**Kick-off: three-phase energy meter for the 35 mm rail**

Installers of solar plants, heat pumps and car chargers need to know what a building draws from the grid and feeds back. Most consumer units have two free modules left, so they are asking for a smart meter that fits there and reports by Wi-Fi or RS-485.

**Fit**
- TH35-7.5 rail (EN 60715) with 1 mm lips. Two modules, 36 mm wide. The front is 45 mm high and passes the 46 mm cover window (DIN 43880).
- At most 75 mm deep and 120 mm high, over everything that sticks out.
- At most 150 g.
- Comes off the rail with a screwdriver and no more than 20 N.

**Electrical**
- 3 x 230/400 V, 50 Hz. It must keep running on any one phase.
- It must survive a broken neutral (400 V from phase to neutral terminal) and a 4 kV surge. There is no earth wire. Installers handle the data and sensor plugs with the mains on.
- Voltage wires of 0.5 to 2.5 mm², tightened to 0.4 N·m.
- Current comes from the customer's clamp-on sensors: three, 48 mA each at 120 A, on one six-position modular plug.
- At most 3.5 W.

**Use**
- -25 to +55 °C in a closed cabinet. The front is IP30.
- Many cabinets are steel, so the installer must be able to take the radio signal outside with a standard lead.
- Power, radio and bus status can be seen at a glance. Pairing starts without a tool.

**Making it**
- 100,000 a year at a factory cost of €25 or less.
- We mould plastics and assemble electronics. Final assembly has four people on one shift. Our toolroom builds moulds with straight side cores, but no collapsing ones.

## Design

**What two modules leave me**

The load current never enters the meter, so this is an instrument with a small power supply. The hard demands are room, insulation and hand work. At 100,000 a year over about 1,650 working hours, one meter leaves the line each minute. Four people therefore have four minutes of hand work per meter.

The supply comes first because it sets the mass. Any phase may be the last one alive, so mains-frequency transformers would mean one per phase. At roughly 100 g each, they break the 150 g limit. A capacitor dropper for 0.2 A needs 0.2 / (2π × 50 × 230) = 2.8 µF per phase, and it doesn't isolate the plugs that people touch. I choose a rectifier on all three phases and one isolated flyback converter to 5 V, on a ferrite core 12.6 mm wide.

With a broken neutral the rectified bus reaches 400 × 1.414 = 566 V. Two 400 V capacitors in series carry that. I estimate another 200 V on the switch, so it is a 900 V type. A 150 ohm fusible resistor in each phase limits a 4 kV surge to 4,000 / 150 = 27 A, and varistors behind it take the rest.

**Three boards, stacked from the back**

The circuits need about 53 cm² of board. One board across the back has at most 32.4 x 86.4 mm, or 28 cm². One board on edge against a side wall has less than the side's outline of about 43 cm². So I stack three FR4 boards:

- The metering board, 31.8 x 82.9 mm, lies at the back, where wires and plugs arrive.
- The power board lies above it, with a 0.25 mm polycarbonate sheet between the two.
- The processor board, 31 x 40.6 mm, sits in the nose behind the lights and button.

Pin headers join them, so there is no wiring loom. The long header enters the processor board's socket by 4 mm.

**A case that closes without screws**

The case follows the stack: a base, a stepped housing from 12 to 62 mm above the back, and a front cap. Housing and cap in one piece would save a tool. The processor board would then sit 44.5 mm inside the rim, and its antenna lead would have to be plugged in blind, or be long enough to plug in outside and fold away unseen. With a separate cap, that plug is made in the open nose.

The €25 and the four minutes both argue against case screws, so the case snaps together. The base has four hooks with arms about 14 mm long, tapering from 1.8 to 1.3 mm. They bend 0.93 mm to enter the housing's windows, which strains the root by 1.5 × 1.8 × 0.93 / 14.4² = 1.2 %. A 10 mm arm would see 2.5 %, too much for a flame-retardant PC-ABS.

The toolroom has no collapsing cores, so every catch needs a straight way out for the steel. Side cores form the housing's windows. The cap's barbs are formed through four openings in its front, which a glued fascia then covers. The fascia is also the only large glossy face, so the cap's tool needs no polish.

Base, housing and cap are moulded in PC-ABS V0, with main walls of 1.8 mm, 1.4 mm across the cap's front, and 0.5 degrees of draft. At 3 W, 170 cm² of surface and 10 W/m²K, the case runs 18 K above the air, or 73 °C in the hottest cabinet. I left out vents, but neighbours cover both sides: the remaining 84 cm² runs 36 K above the air, or 91 °C, past the Wi-Fi module's 85 °C. Vents in the ends or a lower loss must be worked out.

**Holding on to the rail**

Two fixed hooks hang on the upper lip. Below, a moulded tongue could be the spring, but it would stand under load for years in a warm cabinet and creep. I use an acetal slide with a steel spring: 0.5 mm wire, 3 mm outside, 15 active coils, so 79,000 × 0.5⁴ / (8 × 2.5³ × 15) = 2.6 N/mm.

The slide's nose forms a slot with the recess floor that opens from 0.7 to 1.3 mm over 1.9 mm. A 1 mm lip jams half-way, with about 1 mm of nose behind it, or more once the slide's play is taken up. Pulled down by 2.8 mm, the nose clears the lip by 0.6 mm. The tail stands 5 mm below the body and has an eye for the screwdriver.

**Four clamps in a 10 mm strip**

The voltage screws must be reached through the lower shoulder, which is only 10 mm high in front view. A bought block would stand flat on the board, with 6.2 mm between 1.3 mm holes at 7.5 mm pitch, less the solder rings. At this volume I can afford my own PA6 V0 body. Its fins pass through slots in the board and stand 1.6 mm out behind, which lengthens the surface path between phases.

A plain clamping screw travels, and can be backed out and lost among live parts. In mine the screw stays and a steel cage rises. The cage opens 2.8 mm and closes to 0.15 mm, so it takes 2.5 mm² and still grips 0.5 mm². The 4.5 mm screw head lies behind a 3.7 mm hole. At 0.4 N·m the M2.5 screw presses with about 0.4 / (0.2 × 0.0025) = 800 N, so cage and screw are hardened. The cage floor, 3.4 x 1 mm over a 4 mm span, sees about 800 × 4 / 8 / (3.4 × 1² / 6) = 706 MPa if the corners stay stiff, and up to twice that under a thin wire if they give. DC01 strip yields at 280 MPa at most and can't harden through, so the cage is C45, folded soft, then hardened and tempered to a strength of about 1,100 MPa. Both are made from strip and wire on fast presses, as 400,000 of each a year call for. The brass bar that the wire is pressed against is soldered to the board.

**Signals, lights and the way out of a steel box**

Each sensor feeds 9.4 ohms: 48 mA gives 0.45 V. Unplugged under load, a sensor can drive a dangerous voltage, so only sensors with a built-in voltage limiter may be used. The instructions must say so, and so must a line laser-marked on the upper shoulder, which isn't in the model yet. The modular jack, RS-485 terminal, headers, tactile switch and Wi-Fi module are bought. An antenna inside the case would be useless behind a steel door, so a standard SMA socket sits in the upper shoulder with an angled stub antenna on it. An extension lead fits the same thread. Three clear posts carry the status lights to the front.

**Order of assembly**

1. Spring and slide go into the base.
2. The metering board follows with its clamps and connectors, then the sheet and the power board.
3. The housing, with the antenna socket and lead already in it, snaps on.
4. The processor board drops into the nose and the lead is plugged in.
5. The cap is loaded face down with light guide and button, and the meter is pressed onto it.
6. Fascia and antenna finish it.

**Check against the brief**

- Width 36 mm: met with the antenna upright. Turned sideways, it overhangs the neighbour by about 17 mm.
- Cover window: met by the nose, which is at most 45 mm high from the 46 mm step forward. Missed with the antenna fitted under a close cover, as below.
- Depth: met, 66.8 mm of the 75 mm allowed, with the button at the front of its play.
- Height: met, 105.8 mm from slide tail to antenna tip, and 108.6 mm with the slide pulled down, against 120 mm.
- Mass: 115 g by estimate, to be weighed.
- Rail: met for 1 mm lips only. The deep rail with 1.5 mm lips doesn't fit.
- Release force: 14 N estimated, to be tested.
- One-phase running, broken neutral, 4 kV surge and safe plugs: to be tested. My figures are sums. The insulation distances from the mains to the plugs must be worked out before release.
- Wire range: met, as the clamp runs from 2.8 down to 0.15 mm. The clamp at 0.4 N·m is to be tested, because the cage floor is highly stressed. First its stress must be worked out with corners that give, and the floor thickened if 1,100 MPa is too little.
- Sensor input: met by calculation, 0.45 V. The customer has yet to confirm that its sensors have limiters.
- Wi-Fi, RS-485 and the outside antenna: provided, range to be tested.
- Power: 3 W at most by estimate, to be tested.
- Temperature: missed at +55 °C between neighbours, by my sum; to be tested at +55 °C and -25 °C.
- IP30 front: met. The widest gap is 0.2 mm a side, round the button, where a 2.5 mm probe must stay out. The terminals are only IP20 and rely on the panel's cover.
- Lights and pairing button: provided. How clearly the three lights read apart is to be tested.
- Straight side cores only: met.
- Cost of €25: not costed. Snaps, bought connectors and a single polished fascia serve it.
- Four minutes of hand work: to be timed.

Two more weak spots remain. The antenna reaches 48.5 mm from the back, past the 46 mm step, so a close-fitting cover will force the use of the extension lead. An antenna that stands at least 2.5 mm lower has yet to be found. A thinner sleeve alone isn't enough, as the elbow reaches 46.9 mm. And before ordering, I must check the pins and ratings of the converter chip and the isolated bus driver, the metering chip's reserved pins and the jack's hole pattern against their data sheets.

The model that follows has neither the cooling nor a lower antenna. Of the circuits it shows only the transformer, connectors, switch and Wi-Fi module; the other parts must still be drawn in to prove their room. The clamp's stress and test, the insulation distances, the missing warning line and the customer's word on the sensor limiters hold up its release for safety, cooling because it may alter the housing's mould, and the antenna because it fouls a close cover.

design.py (build123d, millimetres) builds the pieces and their assembly, and ends with product, the parts list, where each made piece names the folder of its shop programs. Its other words: bodies: what moves as one, the first standing still; joins: how the copies of a body hold; joints: a tree, each at 0 in the pose drawn; after: joints that move first; holds_by: the pair that keeps a setting, or hand, or load; stops: copies that meet at the end of a range; couples: gears, screws, belts and cables; followers: pushed along until they touch; springs: their two ends; cables: drawn only; order: each copy with the way it comes from, and how far; show: about six seconds of the product at work; stands: false if it is held, hung or bolted down; mounted: what a wall, door or bench holds; along: threaded on before the wire is fixed; in_place: wound, tied or threaded where it sits; yearly: how many are made in a year; spec: the ratings, loads, sizes and flows of such a product; tools: tool points with their payload; harnesses: wires and cables with their ends, holds and runs, cut to length. Part 1 of 2:

FILE: design.py
import math

from build123d import *

# The meter's own frame: x across, y up from the middle of the rail, z out from the back.

# Case
WIDTH, HEIGHT, DEPTH = 36, 90, 66
DRAFT = 0.5  # walls lean in from the seam
SEAM, CAP_SEAM = 12, 62
LOWER_SHOULDER, UPPER_SHOULDER = 29.5, 31
STEP_Y, STEP_Z = -35, 46
NOSE = 45  # DIN 43880, for a cover window of 46
EDGE_R, CORNER_R = 0.5, 1.3
WINDOW_Y, WINDOW_Z, WINDOW = 28.75, 17, (7.5, 2.2)
WALL, RIB, PLAY = 1.8, 1.2, 0.1
LIP, LIP_H = 0.7, 1.5  # lap at the seam
HOOK_W, HOOK_T, HOOK_LEAN, HOOK_BARB, HOOK_SLIT = 6.7, (1.8, 1.3), 1, 1, 1.8

# Foot for a TH35-7.5 rail with 1 mm lips, EN 60715
RAIL_Z, RECESS, RAIL_SLOT, RAIL_GRIP = 5, 35.3, 1.1, 2.1
RECESS_FLARE, BACK_SLOPE, BACK_FLAT = 1.3, 1.6, (25.5, 36)
RAIL_HOOK = 7  # width of each fixed hook
SLIDE_W, KEEL_W, SLIDE_PLAY, SLIDE_TRAVEL = 15, 8, 0.2, 2.8
SLIDE_BACK, FLANGE_Z, SLIDE_HEAD_Y, SLIDE_TAIL = 0.5, 2.6, -20, 5
SLIDE_SHOULDER, SLIDE_REACH, WEDGE = 0.6, 2.5, (0.7, 1.3)  # how far shoulder and nose stand into the recess, and the slot at each
SPRING_D, SPRING_WIRE, SPRING_L, SPRING_Y, SPRING_Z = 3, 0.5, 15, -36, 3.4

# Front
FASCIA, FASCIA_T, FASCIA_R = (32, 42.6), 1, 1.5
PANEL_X, LAMP_Y, LAMP_PITCH, LAMP_D = 8, 5.1, 6.2, 2
BUTTON_Y, BUTTON, BUTTON_R, BUTTON_PROUD = -10, (2.8, 5), 0.8, 0.6
CAP_WALL, CAP_HOOK_X, CAP_HOOK_W, BARB, CAP_FOOT, LEDGE, LAMP_FIT = 1.4, 9, 4, 0.7, 3.6, 1.5, 0.08
SWITCH_W, SWITCH_H, SWITCH_PINS, SWITCH_TRAVEL, BUTTON_PLAY = 6, 4.3, 4.5, 0.25, 0.2

# Voltage terminals for 0.5 to 2.5 mm2, EN 60999
POLE_PITCH, POLE_Y, ACCESS_D = 7.5, -39.5, 4.5
CAGE_W, CAGE_Y, CAGE_H, CAGE_T, CAGE_R, CAGE_GAP = 6, (-2.3, 2.6), 8.1, 1, 0.5, 0.3
OPENING, STROKE, GUARD_W, GUARD_H, GUARD_RELIEF = 2.8, 2.65, 2.8, 1.8, 0.3
BAR_W, BAR_T, BAR_R, BAR_Y, BAR_TIP, TAIL_W, TAIL_FIT, TAIL_HOLE = 3, 1.2, 1, 3.7, -1.5, 1.6, 0.08, 2.2
SCREW_D, SCREW_PITCH, SCREW_L, SCREW_THREAD, HEAD_D, HEAD_H, SCREW_SLOT = 2.5, 0.45, 6.5, 5.8, 4.5, 1.8, 0.7
HEAD_STOP, STOP_PLAY, STOP_LEAD = (1.1, 2.6), 0.35, 0.6
BODY_FLOOR, BODY_REAR, FIN_T, FIN_H, ENTRIES = 1.2, 7, 1.1, 3.2, (30, 8)
FUNNEL = [(-5.5, 5.5, 0.9, 6.9), (-3.2, 4.5, 1.5, 6.3), (-2.5, 3.6, 2, 5.8)]  # y, width, floor and roof, for insulation to 4.1 across

# Top connections: RS-485 terminal, six-position modular jack (IEC 60603-7) for the current transformers
BUS_X, BUS_Y, BUS_Z, BUS_PITCH = -10.2, 38.75, 15.2, 5
BUS_ENTRY, BUS_SLOT, BUS_SLOT_DEEP = (3.5, 4), (9.5, 4.5), 4.5
JACK_X, JACK_W, JACK_H, JACK_FLOOR = 6.8, 12.2, 13, 1.5
JACK_MOUTH = [(9.9, 6.9), (6.3, 8.9), (4.1, 10.3)]
JACK_L, JACK_PITCH, JACK_ROW, JACK_HOLE, JACK_PEG, JACK_PEG_D = 13, 1.02, 8.3, 0.9, (12, 6), 2.3  # hole pattern of the MJEA-660 jack
BUS_H, BUS_FRONT, BUS_BACK, BUS_TAIL, BUS_HOLE = 10, 4, 3.6, 3.8, 1.3

# Antenna on an SMA socket (IEC 61169-15), thread 1/4-36
ANTENNA_X, ANTENNA_Y, ANTENNA_Z, SWIVEL = 7.3, 28.3, 43.4, (-100, 95)  # it swivels until the soft sleeve lies on the nose
ELBOW, NUT_AF, NUT_L, COLLAR_D, COLLAR_L = 7, 8, 6.8, 7, 1
SLEEVE_D, SLEEVE_TIP_D, SLEEVE_L, SLEEVE_FOOT, SLEEVE_DOME = 10.2, 7.6, 24, 1.5, 2
SMA_D, SMA_PITCH, SMA_OUT, SMA_WELL, SMA_FLANGE, SMA_BACK = 6.35, 25.4 / 36, 5.6, 1.9, 1.5, 10
NUT_REACH, NUT_CORE, NUT_DEEP, NUT_BORE = 3.2, 5.65, 5.9, 4.7
STEM_D, STEM_RING, SMA_PIN, SMA_POINT = 4.5, (5.4, 0.6), (0.9, 2.2), (0.3, 0.5)

# Boards and what joins them
BOARD_T, TAIL, METERING_Z, PROCESSOR_Z = 1.6, 3, 9.2, 56.5
METERING_W, METERING_Y, HOOK_NOTCH_X, PROCESSOR = 31.8, (-40, 42.9), 13.8, (31, 40.6)
POST_X, POST_Y, POST_T, POST_STEP = 13.3, (-15, 9), 1.6, 1.1
HOLD_DOWNS = [(-15.6, -27, STEP_Z), (15.6, -27, STEP_Z), (-15.6, 22.3, UPPER_SHOULDER)]
POWER_W, POWER_Y, POWER_CUT_Y, STACK_PLAY, PIN_MATE, STACK_MATE = 31.2, (-32, 23.5), 13.5, 0.6, 6, 4.6
GRID, PIN, PIN_HOLE, SOCKET_H, HEADER_BAR, SHEET_T, SHEET_R, SHEET_HOLE = 2.54, 0.64, 1, 8.5, 2.54, 0.25, 0.5, 3
MAINS_AT, SIGNAL_AT, STACK_AT = (10.8, -21.7), (-7.5, 20), (-7.5, 13.5)
RADIO_AT, RADIO, RADIO_PLUG, COAX_AT = (-5, -6.5), (18, 19.2), (5.9, 6.5), (2, 16.5)

# Flyback transformer on an E 13/7/4 core
TRANSFORMER_AT, CORE_Z = (-7.7, -5), 2
CORE_W, CORE_H, CORE_T, CORE_WINDOW, CORE_GAP = 12.6, 6.4, 3.55, (9.2, 4.65), 0.1
BOBBIN_FLANGE, BOBBIN_H, BOBBIN_BORE, BOBBIN_WALL = 8.7, 8.8, 4, 0.8  # for the smallest window, 8.9 x 9, and the largest leg, 3.7
BOBBIN_ROWS, BOBBIN_PITCH, BOBBIN_RAIL, BOBBIN_FOOT, LEAD_NOTCH = (-8, 10.2), 5, 2.2, 1.2, 1.4
PRIMARY_WIRE, SECONDARY_WIRE, WINDING_BUILD, WINDING_MARGIN = 0.14, 0.5, 0.7, 0.4

# Sizes that follow
ON_PLANE = (Align.CENTER, Align.CENTER, Align.MIN)
SLOPE = math.tan(math.radians(DRAFT))
NOSE_ROOT = NOSE + 2 * SLOPE * (STEP_Z - SEAM)
STEPS = [(-HEIGHT / 2, HEIGHT / 2, LOWER_SHOULDER), (0, HEIGHT / 2, UPPER_SHOULDER), (STEP_Y, 0, STEP_Z)]
INNER_X, INNER_Y = WIDTH / 2 - WALL, HEIGHT / 2 - WALL
NOSE_IN = [size - 2 * (WALL + SLOPE * (CAP_SEAM - SEAM)) for size in (WIDTH, NOSE_ROOT)]
CAP_HOOK_Y, CAP_INSIDE, LEDGE_Z = NOSE_IN[1] / 2 - LEDGE, DEPTH - FASCIA_T - CAP_WALL, PROCESSOR_Z - LEDGE
LIPS_END, SLIDE_FACE = SLIDE_HEAD_Y - SLIDE_TRAVEL, RAIL_Z - SLIDE_PLAY
METERING_TOP, PROCESSOR_TOP = METERING_Z + BOARD_T, PROCESSOR_Z + BOARD_T
SHEET_Z = METERING_TOP + SOCKET_H
POWER_Z = SHEET_Z + SHEET_T + HEADER_BAR
POWER_TOP = POWER_Z + BOARD_T
BUTTON_FLANGE = CAP_INSIDE - BUTTON_PLAY - PROCESSOR_TOP - SWITCH_H
BAR_TOP = BODY_FLOOR + CAGE_T + OPENING + BAR_T
GUARD_ROOT, POCKET_Y = CAGE_Y[0] + CAGE_T + CAGE_R, FUNNEL[-1][0]
STOP_Y = HEAD_D / 2 + STOP_PLAY + HEAD_STOP[1] / 2
MATING_Z = UPPER_SHOULDER + SMA_OUT - SMA_WELL
NUT_Z, NUT_THREAD = MATING_Z - NUT_REACH, NUT_REACH + SMA_WELL
BOBBIN_Z = CORE_Z + CORE_H - CORE_WINDOW[1] + PLAY / 2
BOBBIN_PIN = (0.8, TAIL + BOBBIN_Z)
POSTS = [(side, y) for side in (-1, 1) for y in POST_Y]
HOOKS = [Location((0, y, 0), turn) for y in (-WINDOW_Y, WINDOW_Y) for turn in (0, 180)]
POLES = [(k - 1.5) * POLE_PITCH for k in range(4)]
LAMPS = [(PANEL_X, LAMP_Y + k * LAMP_PITCH) for k in (1, 0, -1)]
BAR_PINS = [(x, POLE_Y + BAR_Y) for x in POLES]
BUS_PINS = [(BUS_X + k * BUS_PITCH / 2, BUS_Y) for k in (-1, 1)]
JACK_PINS = [(JACK_X + (k - 2.5) * JACK_PITCH, HEIGHT / 2 - PLAY - JACK_ROW - (k + 1) % 2 * GRID) for k in range(6)]
JACK_PEGS = [(JACK_X + k * JACK_PEG[0] / 2, HEIGHT / 2 - PLAY - JACK_PEG[1]) for k in (-1, 1)]
MAINS_PINS = [(0, k * 1.5 * GRID) for k in (-1, 1)]
SIGNAL_PINS = [((k - 2) * GRID, row * GRID / 2) for k in range(5) for row in (-1, 1)]
BOBBIN_PINS = [(k * BOBBIN_PITCH / 2, y) for y in BOBBIN_ROWS for k in (-1, 1)]
LEAD_NOTCHES = [(k * (BOBBIN_FLANGE - LEAD_NOTCH) / 2, y - math.copysign(BOBBIN_RAIL + LEAD_NOTCH / 2, y)) for y in BOBBIN_ROWS for k in (-1, 1)]


def shifted(points, by):
    return [(x + by[0], y + by[1]) for x, y in points]


def corners(x, y):
    return [(i * x, k * y) for i in (-1, 1) for k in (-1, 1)]


def drafted(width, height, at, start, end, radius=0):
    """A block that is width x height at z = start and leans in toward z = end."""
    plane = Plane((*at, start), x_dir=(1, 0, 0), z_dir=(0, 0, end - start))
    with BuildPart() as block:
        with BuildSketch(plane):
            Rectangle(width, height)
        extrude(amount=abs(end - start))
        draft(block.faces().filter_by(Axis.Z, reverse=True), plane, DRAFT)
        if radius:
            fillet(block.edges().group_by(Axis.Z)[1], radius)
    return block.part


def case_front(keep):
    """The stepped outside from the seam forward, behind or in front of the cap's seam."""
    with BuildPart() as case:
        for low, high, front in [*STEPS, (-NOSE_ROOT / 2, NOSE_ROOT / 2, DEPTH)]:
            add(drafted(WIDTH, high - low, (0, (low + high) / 2), SEAM, front))
        fillet(case.edges().filter_by(Axis.Y, tolerance=1).filter_by_position(Axis.Z, STEP_Z - 1, DEPTH + 1), CORNER_R)
        shoulders = case.faces().filter_by(Axis.Z).sort_by(Axis.Z)[1:3].edges()
        fillet([e for e in [*case.edges().filter_by(Axis.Z, tolerance=1), *shoulders] if not e.is_interior], EDGE_R)
        split(bisect_by=Plane.XY.offset(CAP_SEAM), keep=keep)
    return case.part


def housing_room():
    """The inside of the housing, with the notches that are open to its rim."""
    with BuildPart() as room:
        for low, high, front in [*STEPS, (-NOSE_ROOT / 2, NOSE_ROOT / 2, LEDGE_Z + WALL)]:
            add(drafted(2 * INNER_X, high - low - 2 * WALL, (0, (low + high) / 2), SEAM, front - WALL))
        add(drafted(2 * (INNER_X + LIP + PLAY), 2 * (INNER_Y + LIP + PLAY), (0, 0), SEAM, SEAM + LIP_H + PLAY))
        add(drafted(JACK_W + 0.4, 3 * WALL, (JACK_X, INNER_Y), SEAM, METERING_TOP + JACK_H + PLAY))
        add(drafted(ENTRIES[0] + 0.4, 3 * WALL, (0, -INNER_Y), SEAM, METERING_TOP + ENTRIES[1] + PLAY))  # for the wire entries
    return room.part


def head_stop():
    """A rib that reaches through the terminal body's roof and keeps a screw's head under its hole."""
    with BuildPart() as stop:
        add(drafted(*HEAD_STOP, (0, STOP_Y), LOWER_SHOULDER - WALL, METERING_TOP + BAR_TOP + SCREW_L))
        chamfer(stop.faces().sort_by(Axis.Z)[0].edges().sort_by(Axis.Y)[0], STOP_LEAD)
    return stop.part


def make_housing():
    with BuildPart() as housing:
        add(case_front(Keep.BOTTOM))
        add(housing_room(), mode=Mode.SUBTRACT)
        # ledge for the processor board and the cap's hooks
        add(drafted(*NOSE_IN, (0, 0), CAP_SEAM, PROCESSOR_Z), mode=Mode.SUBTRACT)
        add(drafted(NOSE_IN[0] - 2 * LEDGE, 2 * CAP_HOOK_Y, (0, 0), PROCESSOR_Z, LEDGE_Z), mode=Mode.SUBTRACT)
        # ribs that keep the power board on its posts
        for x, y, shoulder in HOLD_DOWNS:
            add(drafted(2.6, RIB + PLAY, (x, y), shoulder - WALL, POWER_TOP + 2 * PLAY))
        # screwdriver ways, with a collar behind the slot
        add(drafted(BUS_SLOT[0] + 2.8, BUS_SLOT[1] + 2, (BUS_X - 0.4, BUS_Y), UPPER_SHOULDER - WALL, UPPER_SHOULDER - BUS_SLOT_DEEP))
        add(drafted(*BUS_SLOT, (BUS_X, BUS_Y), UPPER_SHOULDER, UPPER_SHOULDER - BUS_SLOT_DEEP, BUTTON_R), mode=Mode.SUBTRACT)
        with Locations(*[(x, POLE_Y, LOWER_SHOULDER) for x in POLES]):
            Hole(ACCESS_D / 2, WALL)
        with Locations(*[(x, POLE_Y) for x in POLES]):
            add(head_stop())
        # seat of the SMA socket: a hole of 6.5, and a pocket that keeps its hexagon from turning
        with Locations((ANTENNA_X, ANTENNA_Y, UPPER_SHOULDER - WALL - SMA_FLANGE)):
            Cylinder(NUT_AF / 2 + WALL, SMA_FLANGE, align=ON_PLANE)
        with Locations((ANTENNA_X, ANTENNA_Y, UPPER_SHOULDER)):
            Hole(3.25, WALL + SMA_FLANGE)
        with BuildSketch(Plane(origin=(ANTENNA_X, ANTENNA_Y, UPPER_SHOULDER))):
            RegularPolygon(NUT_AF / 2 + PLAY, 6, major_radius=False, rotation=30)
        extrude(amount=-SMA_FLANGE, mode=Mode.SUBTRACT)
        with Locations(*[(x, HEIGHT / 2, BUS_Z) for x, _ in BUS_PINS]):
            Box(BUS_ENTRY[0], 3 * WALL, BUS_ENTRY[1], mode=Mode.SUBTRACT)
        with Locations(*[(x, y, WINDOW_Z) for x, y in corners(WIDTH / 2, WINDOW_Y)]):
            Box(3 * WALL, *WINDOW, mode=Mode.SUBTRACT)
    return housing.part


def back_outline():
    """The base seen from the side, without its hook, as (y, z)."""
    top, edge = HEIGHT / 2, RECESS / 2
    return [(-top, 0), (-edge - RECESS_FLARE, 0), (-edge, RAIL_Z), (edge, RAIL_Z), (edge + PLAY, BACK_SLOPE - 0.3), (BACK_FLAT[0], 0), (BACK_FLAT[1], 0),
            (top, BACK_SLOPE), (top, DEPTH), (-top, DEPTH)]


def base_body(inset):
    with BuildPart() as body:
        with BuildSketch(Plane.YZ):
            Polygon(*back_outline(), align=None)
            if inset:
                offset(amount=-inset, kind=Kind.INTERSECTION)
        extrude(amount=WIDTH, both=True)
        add(drafted(WIDTH - 2 * inset, HEIGHT - 2 * inset, (0, 0), SEAM, 0, 0 if inset else EDGE_R), mode=Mode.INTERSECT)
    return body.part


def slide_channel():
    """The T-slot that guides the rail slide."""
    length = HEIGHT / 2 + LIPS_END
    gap, mouth = SLIDE_PLAY + SLOPE * length, Plane((0, -HEIGHT / 2, 0), x_dir=(-1, 0, 0), z_dir=(0, 1, 0))
    with BuildPart() as channel:
        with BuildSketch(mouth):
            with Locations((0, (FLANGE_Z + SLIDE_FACE) / 2)):
                Rectangle(SLIDE_W + 2 * gap, SLIDE_FACE - FLANGE_Z + 2 * gap)
            Rectangle(KEEL_W + 2 * gap, 2 * FLANGE_Z)
        extrude(amount=length)
        draft(channel.faces().filter_by(Axis.Y, reverse=True), mouth, DRAFT)
    return channel.part


def base_notches():
    """Where the jack and the wire entries cut into the base's rim."""
    with BuildPart() as notches:
        with Locations((JACK_X, INNER_Y, METERING_TOP - PLAY)):
            Box(JACK_W + 0.4, 3 * WALL, 3, align=ON_PLANE)
        with Locations((0, -INNER_Y, METERING_TOP - PLAY)):
            Box(ENTRIES[0] + 0.4, 3 * WALL, 3, align=ON_PLANE)
    return notches.part


def snap_hook():
    """A hook of the base, for a window of the housing: a tapered arm that stands free from the floor, with a square catch."""
    face, catch, tip = INNER_X - PLAY, WINDOW_Z - WINDOW[1] / 2 + PLAY, WINDOW_Z + WINDOW[1] / 2 - PLAY
    with BuildPart() as hook:
        with BuildSketch(Plane.XZ):
            Polygon((face - HOOK_LEAN - HOOK_T[0], 0), (face - HOOK_LEAN, 0), (face, catch), (face + HOOK_BARB, catch), (face + HOOK_BARB, catch + 0.4),
                    (face - PLAY, tip), (face - HOOK_T[1] + 2 * PLAY, tip), (face - HOOK_T[1], catch), align=None)
        extrude(amount=HOOK_W, both=True)
        add(drafted(WIDTH, HOOK_W, (face, 0), BACK_SLOPE, tip), mode=Mode.INTERSECT)
    return hook.part


def hook_slit():
    """Parts a hook from the wall; it is formed from the back."""
    root, catch = INNER_X - PLAY - HOOK_LEAN, WINDOW_Z - WINDOW[1] / 2 + PLAY
    with BuildPart() as slit:
        with BuildSketch(Plane.XZ):
            Polygon((root, 0), (root + HOOK_SLIT, 0), (root + HOOK_SLIT - SLOPE * SEAM, SEAM), (root + HOOK_LEAN * SEAM / catch, SEAM), align=None)
        extrude(amount=HOOK_W, both=True)
        add(drafted(WIDTH, HOOK_W + RIB, (root, 0), 0, SEAM), mode=Mode.INTERSECT)
    return slit.part


def make_base():
    edge = RECESS / 2
    with BuildPart() as base:
        # two fixed rail hooks
        with BuildSketch(Plane.YZ):
            Polygon((edge - RAIL_GRIP, BACK_SLOPE), (edge + 1, BACK_SLOPE - 0.4), (edge + 1, RAIL_Z - RAIL_SLOT), (edge - 1, RAIL_Z - RAIL_SLOT),
                    (edge - RAIL_GRIP, BACK_SLOPE + 1), align=None)
        extrude(amount=WIDTH / 2, both=True)
        add(drafted(WIDTH, HEIGHT, (0, 0), SEAM, 0), mode=Mode.INTERSECT)
        Box(WIDTH - 2 * RAIL_HOOK, HEIGHT, SEAM, mode=Mode.SUBTRACT)
        add(base_body(0))
        add(base_body(WALL), mode=Mode.SUBTRACT)
        # guide of the slide, with the post for its spring
        add(drafted(SLIDE_W + 2 * WALL + 0.8, INNER_Y - edge, (0, -(INNER_Y + edge) / 2 - RECESS_FLARE), WALL, RAIL_Z + WALL))
        add(slide_channel(), mode=Mode.SUBTRACT)
        add(drafted(SLIDE_W + 2 * SLIDE_PLAY + PLAY, 6, (0, LIPS_END + 3 - SLOPE * RAIL_Z), 0, RAIL_Z), mode=Mode.SUBTRACT)
        add(drafted(SPRING_D, 4, (0, SPRING_Y - 2), RAIL_Z + 0.5, SPRING_Z - SPRING_D / 2 + PLAY))
        # rests for the metering board
        for x, y in [*corners(INNER_X - 0.6, 5), *corners(INNER_X - 0.6, 35)]:
            add(drafted(2.6, RIB, (x, y), RAIL_Z + WALL if abs(y) < edge else BACK_SLOPE, METERING_Z))
        for x in POLES:
            add(drafted(RIB, 2 * RIB, (x, METERING_Y[0] + RIB), RAIL_Z + WALL if abs(x) < SLIDE_W / 2 else WALL, METERING_Z))
        # stepped posts: they locate the metering board and the insulating sheet, and carry the sheet and the power board
        for side, y in POSTS:
            for inner, outer, top in ((POST_X, INNER_X + 0.6, SEAM + LIP_H), (POST_X, INNER_X - 2 * PLAY, SHEET_Z), (POST_X + POST_STEP, INNER_X - 2 * PLAY, POWER_Z - PLAY)):
                add(drafted(outer - inner, POST_T, (side * (inner + outer) / 2, y), RAIL_Z + WALL, top))
        # lap, left off at the hooks and the bus entries
        with BuildSketch(Plane.XY.offset(SEAM)):
            Rectangle(2 * (INNER_X + LIP), 2 * (INNER_Y + LIP))
            Rectangle(2 * INNER_X, 2 * INNER_Y, mode=Mode.SUBTRACT)
            with Locations(*corners(INNER_X, WINDOW_Y)):
                Rectangle(2 * WALL, WINDOW[0] + 0.6, mode=Mode.SUBTRACT)
            with Locations((BUS_X, INNER_Y)):
                Rectangle(BUS_PITCH + BUS_ENTRY[0], 2 * WALL, mode=Mode.SUBTRACT)
        extrude(amount=LIP_H)
        add(base_notches(), mode=Mode.SUBTRACT)
        with Locations(*HOOKS):
            add(hook_slit(), mode=Mode.SUBTRACT)
            add(snap_hook())
    return base.part


def make_rail_slide():
    edge, tail, arm = -RECESS / 2, -HEIGHT / 2 - SLIDE_TAIL, SLIDE_W / 2 - RIB
    catch, groove = -HEIGHT / 2 + SLOPE * (SEAM - SLIDE_FACE), SPRING_D + 0.6
    with BuildPart() as slide:
        # flange, with two barbed arms
        with BuildSketch(Plane.XY.offset(FLANGE_Z)):
            Polygon((0, SLIDE_HEAD_Y), (0, tail), (arm - RIB, tail), (arm - RIB, catch + 10), (arm, catch + 10), (arm, catch - 3), (SLIDE_W / 2 - PLAY, catch - 3),
                    (SLIDE_W / 2 + 1, catch - 0.5), (SLIDE_W / 2 + 1, catch), (SLIDE_W / 2, catch), (SLIDE_W / 2, SLIDE_HEAD_Y), align=None)
            mirror(about=Plane.YZ)
        extrude(amount=SLIDE_FACE - FLANGE_Z)
        with Locations((0, (tail + SLIDE_HEAD_Y) / 2, SLIDE_BACK)):
            Box(KEEL_W, SLIDE_HEAD_Y - tail, FLANGE_Z - SLIDE_BACK, align=ON_PLANE)
        # nose: a lead-in for the rail's lip, and a wedge with which the spring presses the lip onto the recess's floor
        with BuildSketch(Plane.YZ):
            Polygon((SLIDE_HEAD_Y, SLIDE_BACK), (edge, SLIDE_BACK), (edge + SLIDE_REACH, RAIL_Z - WEDGE[1] - 0.3), (edge + SLIDE_REACH, RAIL_Z - WEDGE[1]),
                    (edge + SLIDE_SHOULDER, RAIL_Z - WEDGE[0]), (edge + SLIDE_SHOULDER, SLIDE_FACE), (SLIDE_HEAD_Y, SLIDE_FACE), align=None)
        extrude(amount=SLIDE_W / 2, both=True)
        # groove for the spring, and the eye for a screwdriver
        with Locations((0, (tail + SPRING_Y + SPRING_L) / 2, SPRING_Z - SPRING_D / 2 - PLAY)):
            Box(groove, SPRING_Y + SPRING_L - tail, SPRING_D, align=ON_PLANE, mode=Mode.SUBTRACT)
        with Locations((0, -HEIGHT / 2 - 1.4, SLIDE_BACK)):
            Box(groove, 1.8, SPRING_D, align=ON_PLANE, mode=Mode.SUBTRACT)
    return slide.part


def tube(outside, bore, length):
    with BuildPart() as part:
        Cylinder(outside / 2, length, align=ON_PLANE)
        Hole(bore / 2)
    return part.part


def make_slide_spring():
    return tube(SPRING_D, SPRING_D - 2 * SPRING_WIRE, SPRING_L)


def cap_room():
    return drafted(NOSE_IN[0] - 2 * (RIB + PLAY), NOSE_IN[1], (0, 0), CAP_SEAM, CAP_INSIDE)


def cap_windows():
    """Openings behind the fascia, through which the mould forms the cap's barbs."""
    return [drafted(CAP_HOOK_W + 1.2, 1.3, at, DEPTH, LEDGE_Z - 2 * PLAY) for at in corners(CAP_HOOK_X, CAP_HOOK_Y + 0.5)]


def panel_holes(lamp):
    with BuildSketch() as holes:
        with Locations(*LAMPS):
            Circle(lamp / 2)
        with Locations((PANEL_X, BUTTON_Y)):
            RectangleRounded(BUTTON[0] + 0.4, BUTTON[1] + 0.4, BUTTON_R + 0.2)
    return holes.sketch


def make_front_cap():
    with BuildPart() as cap:
        add(case_front(Keep.TOP))
        add(cap_room(), mode=Mode.SUBTRACT)
        # ribs that centre the cap, their feet on the processor board's bare corners, and four hooks
        rib_x, rib_l = (NOSE_IN[0] - RIB) / 2 - PLAY, NOSE_IN[1] - 2 * PLAY
        for side in (-1, 1):
            add(drafted(RIB, rib_l, (side * rib_x, 0), CAP_SEAM, PROCESSOR_TOP + RIB))
        for at in corners(rib_x, (rib_l - CAP_FOOT) / 2):
            add(drafted(RIB, CAP_FOOT, at, CAP_SEAM, PROCESSOR_TOP))
        for at in corners(CAP_HOOK_X, CAP_HOOK_Y - 0.3):
            add(drafted(CAP_HOOK_W, RIB + BARB + 2 * PLAY, at, CAP_INSIDE, LEDGE_Z - 2.2))
        tips = cap.edges().group_by(Axis.Z)[0].filter_by(Axis.X)
        chamfer([e for e in tips if abs(e.center().Y) > CAP_HOOK_Y], BARB + 0.3)
        add(cap_windows(), mode=Mode.SUBTRACT)
        with BuildSketch(Plane.XY.offset(DEPTH)):
            RectangleRounded(FASCIA[0] + 2 * PLAY, FASCIA[1] + 2 * PLAY, FASCIA_R + PLAY)
        extrude(amount=-FASCIA_T, mode=Mode.SUBTRACT)
        with BuildSketch(Plane.XY.offset(CAP_INSIDE)):
            add(panel_holes(LAMP_D - LAMP_FIT))
        extrude(amount=CAP_WALL, mode=Mode.SUBTRACT)
    return cap.part


def make_fascia():
    with BuildPart() as fascia:
        with BuildSketch():
            RectangleRounded(*FASCIA, FASCIA_R)
            add(panel_holes(LAMP_D + 2 * PLAY), mode=Mode.SUBTRACT)
        extrude(amount=FASCIA_T)
        chamfer(fascia.faces().sort_by(Axis.Z)[-1].outer_wire().edges(), 0.2)
    return fascia.part


def make_button():
    with BuildPart() as button:
        with BuildSketch():  # flange
            RectangleRounded(BUTTON[0] + 2, BUTTON[1] + 2, BUTTON_R)
        extrude(amount=BUTTON_FLANGE)
        with BuildSketch(Plane.XY.offset(BUTTON_FLANGE)):
            RectangleRounded(*BUTTON, BUTTON_R)
        extrude(amount=DEPTH + BUTTON_PROUD - CAP_INSIDE + BUTTON_PLAY)
        fillet(button.faces().sort_by(Axis.Z)[-1].edges(), 0.3)
    return button.part


def make_light_guide():
    foot = CAP_INSIDE - PROCESSOR_TOP - 2 * PLAY
    with BuildPart() as guide:
        with BuildSketch():  # bar
            SlotCenterToCenter(2 * LAMP_PITCH, 2 * LAMP_D, rotation=90)
        extrude(amount=-RIB)
        with GridLocations(1, LAMP_PITCH, 1, len(LAMPS)):
            Cylinder(LAMP_D / 2, DEPTH - CAP_INSIDE, align=ON_PLANE)
            with Locations((0, 0, -RIB - 3)):  # toward the LEDs
                Cylinder(LAMP_D / 2, 3, align=ON_PLANE)
        with Locations((0, 0, -foot)), GridLocations(1, LAMP_PITCH, 1, 2):  # feet over the board
            Cylinder(RIB / 2 + PLAY, foot, align=ON_PLANE)
    return guide.part


def terminal_pocket():
    """The room for one pole's cage and screw, open to the rear."""
    gap, cage_top = 0.15 + SLOPE * (BODY_REAR - POCKET_Y), BODY_FLOOR + CAGE_H + STROKE + PLAY
    with BuildPart() as pocket:
        for width, top in ((CAGE_W, cage_top), (HEAD_D, BAR_TOP + SCREW_L + HEAD_H + PLAY)):
            low, high = BODY_FLOOR - gap + 0.15, top + gap
            add(Rot(90, 0, 0) * drafted(width + 2 * gap, high - low, (0, (low + high) / 2), -BODY_REAR, -POCKET_Y))
    return pocket.part


def wire_entry():
    """The funnel that takes the wire's insulation and leads its core into the cage."""
    with BuildPart() as entry:
        for y, width, low, high in FUNNEL:
            with BuildSketch(Plane.XZ.offset(-y)), Locations((0, (low + high) / 2)):
                Rectangle(width, high - low)
        loft(ruled=True)
    return entry.part


def floor_slots():
    """For the cage's guard, and for the bar's tail, which is pressed in from the rear past two nibs."""
    side, seat = (TAIL_W - TAIL_FIT) / 2, BAR_Y + BAR_T / 2
    with BuildPart() as slots:
        with BuildSketch():
            Polygon((0, seat - BAR_T), (side, seat - BAR_T), (side, seat), (side - PLAY, seat), (side + 2 * PLAY, BODY_REAR), (0, BODY_REAR), align=None)
            mirror(about=Plane.YZ)
            with Locations((0, POCKET_Y)):
                Rectangle(GUARD_W + 0.6, METERING_Y[0] - POLE_Y - POCKET_Y, align=(Align.CENTER, Align.MIN))
        extrude(amount=BODY_FLOOR + PLAY)
    return slots.part


def make_terminal_body():
    """Floor and roof are one moulding, so that a screw that is backed off to its stop loads nothing else."""
    face, front, top = -HEIGHT / 2 - POLE_Y + PLAY, -INNER_Y - POLE_Y + PLAY, LOWER_SHOULDER - WALL - METERING_TOP - 2 * PLAY
    width, length, middle = 3 * POLE_PITCH + CAGE_W + 2.6, BODY_REAR - front, (BODY_REAR + front) / 2
    with BuildPart() as body:
        add(drafted(width, length, (0, middle), 0, top))
        add(drafted(ENTRIES[0], POCKET_Y - face, (0, (POCKET_Y + face) / 2), 0, ENTRIES[1]))
        # an apron before the board's edge and fins through its slots lengthen the creepage
        add(drafted(width, POCKET_Y - front, (0, (POCKET_Y + front) / 2), 0, -FIN_H))
        with GridLocations(POLE_PITCH, 1, 3, 1):
            add(drafted(FIN_T, length, (0, middle), 0, -FIN_H))
        with Locations(*[(x, 0) for x in POLES]):
            add([terminal_pocket(), wire_entry(), floor_slots()], mode=Mode.SUBTRACT)
            with Locations((0, 0, top)):
                Hole(HEAD_D / 2 - 0.4, top - BAR_TOP)
                # slot for the housing's rib
                Box(HEAD_STOP[0] + 2 * STOP_PLAY, STOP_Y + HEAD_STOP[1] / 2 + STOP_PLAY, top - BAR_TOP, align=(Align.CENTER, Align.MIN, Align.MAX), mode=Mode.SUBTRACT)
        # lips carry the funnels' roofs on into the cages, down to the bars
        with BuildSketch(*[Plane.YZ.offset(x) for x in POLES]):
            Polygon((POCKET_Y, FUNNEL[-1][3]), (BAR_TIP - PLAY, BAR_TOP - BAR_T), (BAR_TIP - PLAY, BAR_TOP + 0.6), (POCKET_Y, BAR_TOP + 0.6), align=None)
        extrude(amount=BAR_W / 2, both=True)
    return body.part


def cage_strip():
    """The middle line of the cage's strip, from its inner end, as (x, z)."""
    x, top = (CAGE_W - CAGE_T) / 2, CAGE_H - CAGE_T / 2
    lap = top - CAGE_T - CAGE_GAP
    return [(CAGE_W / 2 - CAGE_T - 0.15, lap), (-x, lap), (-x, CAGE_T / 2), (x, CAGE_T / 2), (x, top), (-x, top)]


def make_cage():
    """A strip folded into a loop; the screw runs through both of its ends."""
    guard_y = CAGE_Y[0] + CAGE_T / 2
    with BuildPart() as cage:
        with BuildLine(Plane.XZ):
            FilletPolyline(*cage_strip(), radius=CAGE_R + CAGE_T / 2)
        with BuildSketch(Plane.YZ.offset(cage_strip()[0][0])):
            with Locations((sum(CAGE_Y) / 2, cage_strip()[0][1])):
                Rectangle(CAGE_Y[1] - CAGE_Y[0], CAGE_T)
        sweep()
        # the guard shuts the entry under the rising cage
        with Locations((0, GUARD_ROOT)):
            Box(CAGE_W, CAGE_W, CAGE_T + CAGE_R + GUARD_RELIEF, align=(Align.CENTER, Align.MAX, Align.MIN), mode=Mode.SUBTRACT)
        with BuildLine(Plane.YZ):
            FilletPolyline((0, CAGE_T / 2), (guard_y, CAGE_T / 2), (guard_y, -GUARD_H), radius=CAGE_R + CAGE_T / 2)
        with BuildSketch(Plane.XZ), Locations((0, CAGE_T / 2)):
            Rectangle(GUARD_W, CAGE_T)
        sweep()
        with Locations((0, 0, CAGE_H)):
            Hole(SCREW_D / 2, CAGE_H / 2)
    return cage.part


def make_terminal_screw():
    with BuildPart() as screw:
        Cylinder(SCREW_D / 2, SCREW_L, align=ON_PLANE)
        with Locations((0, 0, SCREW_L)):
            Cylinder(HEAD_D / 2, HEAD_H, align=ON_PLANE)
        fillet(screw.faces().sort_by(Axis.Z)[-1].edges(), 0.3)
        with Locations((0, 0, SCREW_L + HEAD_H - 1)):
            Box(HEAD_D + 1, SCREW_SLOT, 1, align=ON_PLANE, mode=Mode.SUBTRACT)
    return screw.part


def make_terminal_bar():
    """The tongue lies in the cage; the leg stands on the body's floor, and the tail is pressed into it and soldered in the board."""
    level = BAR_TOP - BAR_T / 2
    with BuildPart() as bar:
        with BuildLine(Plane.YZ):
            FilletPolyline((BAR_Y, BODY_FLOOR), (BAR_Y, level), (BAR_TIP, level), radius=BAR_R + BAR_T / 2)
        with BuildSketch(Plane.XY.offset(BODY_FLOOR)), Locations((0, BAR_Y)):
            Rectangle(BAR_W, BAR_T)
        sweep()
        with Locations((0, BAR_Y, -TAIL)):
            Box(TAIL_W, BAR_T, TAIL + BODY_FLOOR, align=ON_PLANE)
    return bar.part


def board(outline, holes):
    """A bare board; holes are (places, diameter)."""
    with BuildPart() as plate:
        with BuildSketch():
            add(outline)
            fillet(vertices(), 0.6)
            for places, d in holes:
                with Locations(*places):
                    Circle(d / 2, mode=Mode.SUBTRACT)
        extrude(amount=BOARD_T)
    return plate.part


def make_metering_board():
    with BuildSketch() as outline:
        with Locations((0, sum(METERING_Y) / 2)):
            Rectangle(METERING_W, METERING_Y[1] - METERING_Y[0])
        with Locations(*corners(METERING_W / 2, WINDOW_Y)):
            Rectangle(METERING_W - 2 * HOOK_NOTCH_X, HOOK_W + 0.8, mode=Mode.SUBTRACT)
        with Locations(*[(side * METERING_W / 2, y) for side, y in POSTS]):
            Rectangle(METERING_W - 2 * POST_X + 0.4, POST_T + 0.4, mode=Mode.SUBTRACT)
        with Locations((0, POLE_Y)), GridLocations(POLE_PITCH, 1, 3, 1):
            Rectangle(FIN_T + 0.4, 2 * BODY_REAR + 0.6, mode=Mode.SUBTRACT)
    pins = shifted(MAINS_PINS, MAINS_AT) + shifted(SIGNAL_PINS, SIGNAL_AT)
    return board(outline.sketch, [(BAR_PINS, TAIL_HOLE), (pins, PIN_HOLE), (BUS_PINS, BUS_HOLE), (JACK_PINS, JACK_HOLE), (JACK_PEGS, JACK_PEG_D)])


def make_power_board():
    low, high = POWER_Y
    with BuildSketch() as outline:
        with Locations((0, (low + high) / 2)):
            Rectangle(POWER_W, high - low)
        with Locations((0, POWER_CUT_Y)):  # way for the coaxial lead
            Rectangle(POWER_W, POWER_W, align=Align.MIN, mode=Mode.SUBTRACT)
    pins = shifted(MAINS_PINS, MAINS_AT) + shifted(SIGNAL_PINS, SIGNAL_AT) + shifted(SIGNAL_PINS, STACK_AT) + shifted(BOBBIN_PINS, TRANSFORMER_AT)
    return board(outline.sketch, [(pins, PIN_HOLE)])


def make_processor_board():
    with BuildSketch() as outline:
        Rectangle(*PROCESSOR)
        with Locations(*corners(CAP_HOOK_X, PROCESSOR[1] / 2)):
            Rectangle(CAP_HOOK_W + 0.8, 6.4, mode=Mode.SUBTRACT)
        with Locations((COAX_AT[0], PROCESSOR[1] / 2)):
            Rectangle(3, 20, mode=Mode.SUBTRACT)
    return board(outline.sketch, [(shifted(SIGNAL_PINS, STACK_AT), PIN_HOLE)])


def sheet_outline():
    """Lies on the steps of the base's posts, clear of the housing's walls."""
    with BuildSketch() as outline:
        with Locations((0, (POWER_Y[0] + POWER_CUT_Y) / 2)):
            Rectangle(POWER_W, POWER_CUT_Y - POWER_Y[0])
        with Locations(*[(side * POWER_W / 2, y) for side, y in POSTS]):
            Rectangle(POWER_W - 2 * (POST_X + POST_STEP - PLAY), SHEET_HOLE, mode=Mode.SUBTRACT)
    return outline.sketch


def make_insulating_sheet():
    with BuildPart() as sheet:
        with BuildSketch():
            add(sheet_outline())
            fillet(vertices(), SHEET_R)
            with Locations(*shifted(MAINS_PINS, MAINS_AT)):
                Circle(SHEET_HOLE / 2, mode=Mode.SUBTRACT)
        extrude(amount=SHEET_T)
    return sheet.part


def make_core_half():
    with BuildPart() as core:
        with BuildSketch(Plane.XZ):
            Rectangle(CORE_W, CORE_H, align=(Align.CENTER, Align.MIN))
            with Locations((0, CORE_H)):
                Rectangle(CORE_WINDOW[0], 2 * CORE_WINDOW[1], mode=Mode.SUBTRACT)
            Rectangle(CORE_T, CORE_H - CORE_GAP, align=(Align.CENTER, Align.MIN))
        extrude(amount=CORE_T / 2, both=True)
    return core.part


def winding_room(inside, outside, margin=0):
    """What lies between the bobbin's flanges, from inside to outside over its tube."""
    with BuildPart() as room:
        with BuildSketch(Plane.XY.offset(BOBBIN_Z + BOBBIN_WALL + margin)):
            for over, mode in ((outside, Mode.ADD), (inside, Mode.SUBTRACT)):
                size = BOBBIN_BORE + 2 * (BOBBIN_WALL + over)
                RectangleRounded(size, size, BOBBIN_WALL + over, mode=mode)
        extrude(amount=BOBBIN_H - 2 * (BOBBIN_WALL + margin))
    return room.part


def bobbin_bore():
    return drafted(BOBBIN_BORE, BOBBIN_BORE, (0, 0), BOBBIN_Z, BOBBIN_Z + BOBBIN_H)


def make_bobbin():
    """The pins stand out only under the lower flange, clear of the winder; the leads go down to them through notches."""
    with BuildPart() as bobbin:
        with Locations((0, 0, BOBBIN_Z)):
            Box(BOBBIN_FLANGE, BOBBIN_FLANGE, BOBBIN_H, align=ON_PLANE)
        add(winding_room(0, BOBBIN_FLANGE), mode=Mode.SUBTRACT)
        with Locations((0, sum(BOBBIN_ROWS) / 2, BOBBIN_Z)):  # the long flange keeps the pins clear of the core
            Box(BOBBIN_FLANGE, BOBBIN_ROWS[1] - BOBBIN_ROWS[0] + BOBBIN_RAIL, BOBBIN_WALL, align=ON_PLANE)
        for y in BOBBIN_ROWS:
            add(drafted(BOBBIN_PITCH + BOBBIN_RAIL, BOBBIN_RAIL, (0, y), BOBBIN_Z, BOBBIN_FOOT))
            add(drafted(2 * BOBBIN_WALL, BOBBIN_RAIL, (0, y), BOBBIN_Z, 0))
        add(bobbin_bore(), mode=Mode.SUBTRACT)
        with Locations(*[(x, y, BOBBIN_Z) for x, y in LEAD_NOTCHES]):
            Box(LEAD_NOTCH, LEAD_NOTCH, BOBBIN_WALL, align=ON_PLANE, mode=Mode.SUBTRACT)
        with Locations(*BOBBIN_PINS):
            Cylinder(BOBBIN_PIN[0] / 2, BOBBIN_Z, align=ON_PLANE, mode=Mode.SUBTRACT)
    return bobbin.part


def make_primary_winding():
    return winding_room(0, WINDING_BUILD)


def make_secondary_winding():
    return winding_room(WINDING_BUILD, 2 * WINDING_BUILD, WINDING_MARGIN)


def make_bobbin_pin():
    with BuildPart() as pin:
        Cylinder(BOBBIN_PIN[0] / 2, BOBBIN_PIN[1], align=ON_PLANE)
    return pin.part


# Bought parts
def make_antenna_sleeve():
    """Its helix is not drawn."""
    foot = SLEEVE_D / 2
    tip = SLEEVE_TIP_D / 2 - (foot - SLEEVE_TIP_D / 2) * SLEEVE_DOME / (SLEEVE_L - SLEEVE_DOME - SLEEVE_FOOT)
    with BuildPart() as sleeve:
        with BuildSketch(Plane.XZ):
            Polygon((0, 0), (foot - 1.1, 0), (foot, SLEEVE_FOOT), (tip, SLEEVE_L), (0, SLEEVE_L), align=None)
        revolve()
        fillet(sleeve.edges().sort_by(Axis.Z)[-1], SLEEVE_DOME + 0.5)
    return sleeve.part


def make_antenna_elbow():
    """The body of the angled SMA plug; z = 0 is the mating plane."""
    with BuildPart() as elbow:
        with Locations((0, 0, ANTENNA_Z - MATING_Z)):
            Box(ELBOW, ELBOW, ELBOW)
        Cylinder(STEM_D / 2, ANTENNA_Z - MATING_Z, align=ON_PLANE)
        with Locations((0, 0, NUT_DEEP - NUT_REACH - STEM_RING[1])):  # the nut bears on this ring
            Cylinder(STEM_RING[0] / 2, STEM_RING[1], align=ON_PLANE)
        with BuildSketch(Plane.XZ):  # pointed centre pin
            Polygon((0, 0), (0, -SMA_PIN[1]), (SMA_POINT[0] / 2, -SMA_PIN[1]), (SMA_PIN[0] / 2, SMA_POINT[1] - SMA_PIN[1]), (SMA_PIN[0] / 2, 0), align=None)
        revolve()
    return elbow.part


def hex_nut(bore, length):
    with BuildPart() as nut:
        with BuildSketch():
            RegularPolygon(NUT_AF / 2, 6, major_radius=False)
        extrude(amount=length)
        Hole(bore / 2)
    return nut.part


def make_coupling_nut():
    with BuildPart() as nut:
        Cylinder(COLLAR_D / 2, NUT_L, align=ON_PLANE)
        chamfer(nut.faces().sort_by(Axis.Z)[-1].edges(), 0.3)
        add(hex_nut(NUT_BORE, NUT_L - COLLAR_L))
        Hole(NUT_BORE / 2)
        Cylinder(NUT_CORE / 2, NUT_DEEP, align=ON_PLANE, mode=Mode.SUBTRACT)
        Cylinder(SMA_D / 2, NUT_THREAD, align=ON_PLANE, mode=Mode.SUBTRACT)
    return nut.part


def make_sma_socket():
    """Front-mounting bulkhead socket; z = 0 is the face of the wall."""
    with BuildPart() as socket:
        with Locations((0, 0, -SMA_BACK)):
            Cylinder(1.25, SMA_BACK, align=ON_PLANE)
        with Locations((0, 0, 3.5 - SMA_BACK)):
            Cylinder(SMA_D / 2, SMA_BACK - 3.5 + SMA_OUT, align=ON_PLANE)
        with BuildSketch():
            RegularPolygon(NUT_AF / 2, 6, major_radius=False, rotation=30)
        extrude(amount=-SMA_FLANGE)
        with Locations((0, 0, SMA_OUT)):
            Hole(STEM_D / 2 + 0.05, SMA_WELL)
            Hole(SMA_PIN[0] / 2 + 0.03, SMA_WELL + SMA_PIN[1] + 0.5)  # without its sprung contact
    return socket.part


def make_lock_washer():  # without its teeth
    return tube(9.5, 6.5, 0.5)


def make_ct_jack():
    """Six-position modular jack, latch away from the board; drawn in its place on the board."""
    mouth = HEIGHT / 2 - PLAY
    with BuildPart() as jack:
        with Locations((JACK_X, mouth - JACK_L / 2)):
            Box(JACK_W, JACK_L, JACK_H, align=ON_PLANE)
        for width, height in JACK_MOUTH:
            with Locations((JACK_X, mouth, JACK_FLOOR)):
                Box(width, 2 * (JACK_L - 2), height, align=ON_PLANE, mode=Mode.SUBTRACT)
        for places, d in ((JACK_PINS, 0.5), (JACK_PEGS, JACK_PEG_D - PLAY)):
            with Locations(*[(x, y, -TAIL) for x, y in places]):
                Cylinder(d / 2, TAIL, align=ON_PLANE)
    return jack.part


def make_bus_terminal():
    """Two-pole screw terminal; drawn in its place on the board."""
    with BuildPart() as block:
        with Locations((BUS_X, BUS_Y + (BUS_FRONT - BUS_BACK) / 2)):
            Box(2 * BUS_PITCH, BUS_FRONT + BUS_BACK, BUS_H, align=ON_PLANE)
        with Locations(*BUS_PINS):
            with Locations((0, BUS_FRONT, BUS_Z - METERING_TOP)):
                Box(BUS_ENTRY[0], 3 * BUS_FRONT, BUS_ENTRY[1], mode=Mode.SUBTRACT)
            with Locations((0, 0, BUS_H)):
                Hole(1.9, 1.5)
                Box(3.6, 0.6, 4.5, mode=Mode.SUBTRACT)
            with Locations((0, 0, -BUS_TAIL)):
                Cylinder(0.5, BUS_TAIL, align=ON_PLANE)
    return block.part


def strip_size(pins):
    return [max(along) - min(along) + GRID for along in zip(*pins)]


def make_socket(pins):
    with BuildPart() as socket:
        Box(*strip_size(pins), SOCKET_H, align=ON_PLANE)
        with Locations(*[(x, y, -TAIL) for x, y in pins]):
            Box(PIN, PIN, TAIL, align=ON_PLANE)
        with Locations(*[(x, y, 2) for x, y in pins]):
            Box(PIN - 0.02, PIN - 0.02, SOCKET_H, align=ON_PLANE, mode=Mode.SUBTRACT)
    return socket.part


def make_header(pins, stack=HEADER_BAR, mate=PIN_MATE):
    """Pins with a bar at each end of the stack height, and a length to mate beyond it."""
    with BuildPart() as header:
        with Locations(*{(0, 0, 0), (0, 0, stack - HEADER_BAR)}):
            Box(*strip_size(pins), HEADER_BAR, align=ON_PLANE)
        with Locations(*[(x, y, -TAIL) for x, y in pins]):
            Box(PIN, PIN, TAIL + stack + mate, align=ON_PLANE)
    return header.part


def make_radio_module():
    with BuildPart() as module:
        Box(*RADIO, 0.8, align=ON_PLANE)
        Box(RADIO[0] - 2.2, RADIO[1] - 2, 3.2, align=ON_PLANE)
        with Locations((RADIO_PLUG[0], RADIO_PLUG[1] + 1, 0.8)):
            Box(5, 7, 3, align=ON_PLANE, mode=Mode.SUBTRACT)
        with Locations(RADIO_PLUG):
            Cylinder(1, 2, align=ON_PLANE)
    return module.part


def make_switch_body():
    with BuildPart() as body:
        Box(SWITCH_W, SWITCH_W, SWITCH_H - 0.8, align=ON_PLANE)
        with Locations((0, 0, SWITCH_H)):
            Hole(1.8, 1.6 + SWITCH_TRAVEL)
        with GridLocations(SWITCH_W + 1, SWITCH_PINS, 2, 2):
            Box(2, 0.7, 0.3, align=ON_PLANE)
    return body.part


def make_switch_plunger():
    with BuildPart() as plunger:
        with Locations((0, 0, SWITCH_H - 1.6)):
            Cylinder(1.75, 1.6, align=ON_PLANE)
    return plunger.part


METER = Pos(0, 0, HEIGHT / 2 + SLIDE_TAIL) * Rot(90, 0, 0)
UPRIGHT, OVER = Rot(-90, 0, 0), Rot(0, 180, 0)


def place(x=0, y=0, z=0):
    return METER * Pos(x, y, z)


def point(x, y, z):
    return list(place(x, y, z).position)

if __name__ == "__main__":
    antenna, transformer, switch = place(ANTENNA_X, ANTENNA_Y), place(*TRANSFORMER_AT, POWER_TOP), place(PANEL_X, BUTTON_Y, PROCESSOR_TOP)
    inside_seat = UPPER_SHOULDER - WALL - SMA_FLANGE
    cage, screw, bar, core, pin = make_cage(), make_terminal_screw(), make_terminal_bar(), make_core_half(), make_bobbin_pin()
    socket = make_socket(SIGNAL_PINS)
    assembly = Compound(children=[
        place() * make_base(),  # Base-1
        place() * make_housing(),  # Housing-1
        place() * make_front_cap(),  # Front cap-1
        place(z=DEPTH - FASCIA_T) * make_fascia(),  # Fascia-1
        switch * Pos(0, 0, SWITCH_H) * make_button(),  # Button-1
        place(PANEL_X, LAMP_Y, CAP_INSIDE) * make_light_guide(),  # Light guide-1
        place() * make_rail_slide(),  # Rail slide-1
        place(0, SPRING_Y, SPRING_Z) * UPRIGHT * make_slide_spring(),  # Slide spring-1
        place(0, POLE_Y, METERING_TOP) * make_terminal_body(),  # Terminal body-1
        *[place(x, POLE_Y, METERING_TOP + BODY_FLOOR + STROKE) * cage for x in POLES],  # Cage
        *[place(x, POLE_Y, METERING_TOP + BAR_TOP) * screw for x in POLES],  # Terminal screw
        *[place(x, POLE_Y, METERING_TOP) * bar for x in POLES],  # Terminal bar
        place(z=METERING_Z) * make_metering_board(),  # Metering board-1
        place(z=METERING_TOP) * make_ct_jack(),  # CT jack-1
        place(z=METERING_TOP) * make_bus_terminal(),  # Bus terminal-1
        place(*MAINS_AT, METERING_TOP) * make_socket(MAINS_PINS),  # Mains socket-1
        place(*SIGNAL_AT, METERING_TOP) * socket,  # Signal socket-1
        place(z=SHEET_Z) * make_insulating_sheet(),  # Insulating sheet-1
        place(z=POWER_Z) * make_power_board(),  # Power board-1
        place(*MAINS_AT, POWER_Z) * OVER * make_header(MAINS_PINS),  # Mains header-1
        place(*SIGNAL_AT, POWER_Z) * OVER * make_header(SIGNAL_PINS),  # Signal header-1
        place(*STACK_AT, POWER_TOP) * make_header(SIGNAL_PINS, PROCESSOR_Z - SOCKET_H - STACK_PLAY - POWER_TOP, STACK_MATE),  # Stacking header-1
        transformer * make_bobbin(),  # Bobbin-1
        *[transformer * Pos(x, y, -TAIL) * pin for x, y in BOBBIN_PINS],  # Bobbin pin
        transformer * make_primary_winding(),  # Primary winding-1
        transformer * make_secondary_winding(),  # Secondary winding-1
        transformer * Pos(0, 0, CORE_Z) * core,  # Core half-1
        transformer * Pos(0, 0, CORE_Z + 2 * CORE_H) * OVER * core,  # Core half-2
        place(z=PROCESSOR_Z) * make_processor_board(),  # Processor board-1
        place(*STACK_AT, PROCESSOR_Z) * OVER * socket,  # Signal socket-2
        place(*RADIO_AT, PROCESSOR_TOP) * make_radio_module(),  # Radio module-1
        switch * Rot(0, 0, 90) * make_switch_body(),  # Switch body-1
        switch * make_switch_plunger(),  # Switch plunger-1
        antenna * Pos(0, 0, UPPER_SHOULDER) * make_sma_socket(),  # SMA socket-1
        antenna * Pos(0, 0, inside_seat) * OVER * make_lock_washer(),  # Lock washer-1
        antenna * Pos(0, 0, inside_seat - 0.5) * OVER * hex_nut(SMA_D, 1.7),  # Socket nut-1
        antenna * Pos(0, 0, NUT_Z) * Rot(0, 0, 30) * make_coupling_nut(),  # Coupling nut-1
        antenna * Pos(0, 0, MATING_Z) * make_antenna_elbow(),  # Antenna elbow-1
        antenna * Pos(0, ELBOW / 2, ANTENNA_Z) * UPRIGHT * make_antenna_sleeve(),  # Antenna sleeve-1
    ])

FRONT, BACK, UP, DOWN = [0, -1, 0], [0, 1, 0], [0, 0, 1], [0, 0, -1]
FOUR = range(1, 5)
CASE, GOLD = "#262626 plastic", "#d8cca0 gold"
ANTENNA = "stub antenna 2.4 GHz, 50 ohm, with right-angle SMA plug"


def made(name, material, finish, **more):
    return {name: {"folder": name.lower().replace(" ", "_"), "material": material, "finish": finish, **more}}


def bought(name, sold_as, material, finish, grams, **more):
    return {name: {"bought": sold_as, "material": material, "finish": finish, "grams": grams, **more}}


def thread(male, d, pitch, start, end):
    return {"male": male, "d": d, "pitch": pitch, "from": [0, 0, start], "to": [0, 0, end]}


def put(copies, way=None, travel=0):
    return {"put": copies.split(", "), **({"from": way, "travel": travel} if way else {})}


def winding_end(n, winding, build, rise, wire):
    """One end of a winding, led down through its notch to pin n of the bobbin and dip-soldered."""
    x, y = BOBBIN_PINS[n - 1]
    side, flange = math.copysign(1, y), POWER_TOP + BOBBIN_Z + BOBBIN_WALL
    coil, notch, pin = shifted([(x, side * (BOBBIN_BORE / 2 + BOBBIN_WALL + build)), LEAD_NOTCHES[n - 1], (x, y - side * BOBBIN_PIN[0] / 2)], TRANSFORMER_AT)
    return {"name": f"Winding end {n}", "after": f"{winding}-1",
            "ends": {"coil": {"on": f"{winding}-1", "by": "lead", "at": point(*coil, flange + rise), "out": [0, 0, side]},
                     "pin": {"on": f"Bobbin pin-{n}", "by": "solder", "at": point(*pin, POWER_TOP + BOBBIN_FOOT / 2), "out": [0, 0, -side]}},
            "runs": [{"via": ["coil", 0, point(*notch, flange), point(*notch, flange - 2 * BOBBIN_WALL), "pin"], "dressed": True}],
            "cables": [{"kind": f"winding wire {wire}", "d": wire, "from": "coil", "to": "pin"}]}


product = {
    "name": "DIN rail smart energy meter",
    "yearly": 100000,
    "pieces": {
        **made("Base", "PC-ABS V0", CASE),
        **made("Housing", "PC-ABS V0", CASE),
        **made("Front cap", "PC-ABS V0", CASE),
        **made("Fascia", "PC V0", "#101010 gloss plastic"),
        **made("Button", "PC V0", CASE),
        **made("Light guide", "PC", "clear"),
        **made("Rail slide", "acetal (POM)", CASE),
        **made("Slide spring", "spring steel", "zinc steel"),
        **made("Terminal body", "PA6 V0", "dark grey plastic"),
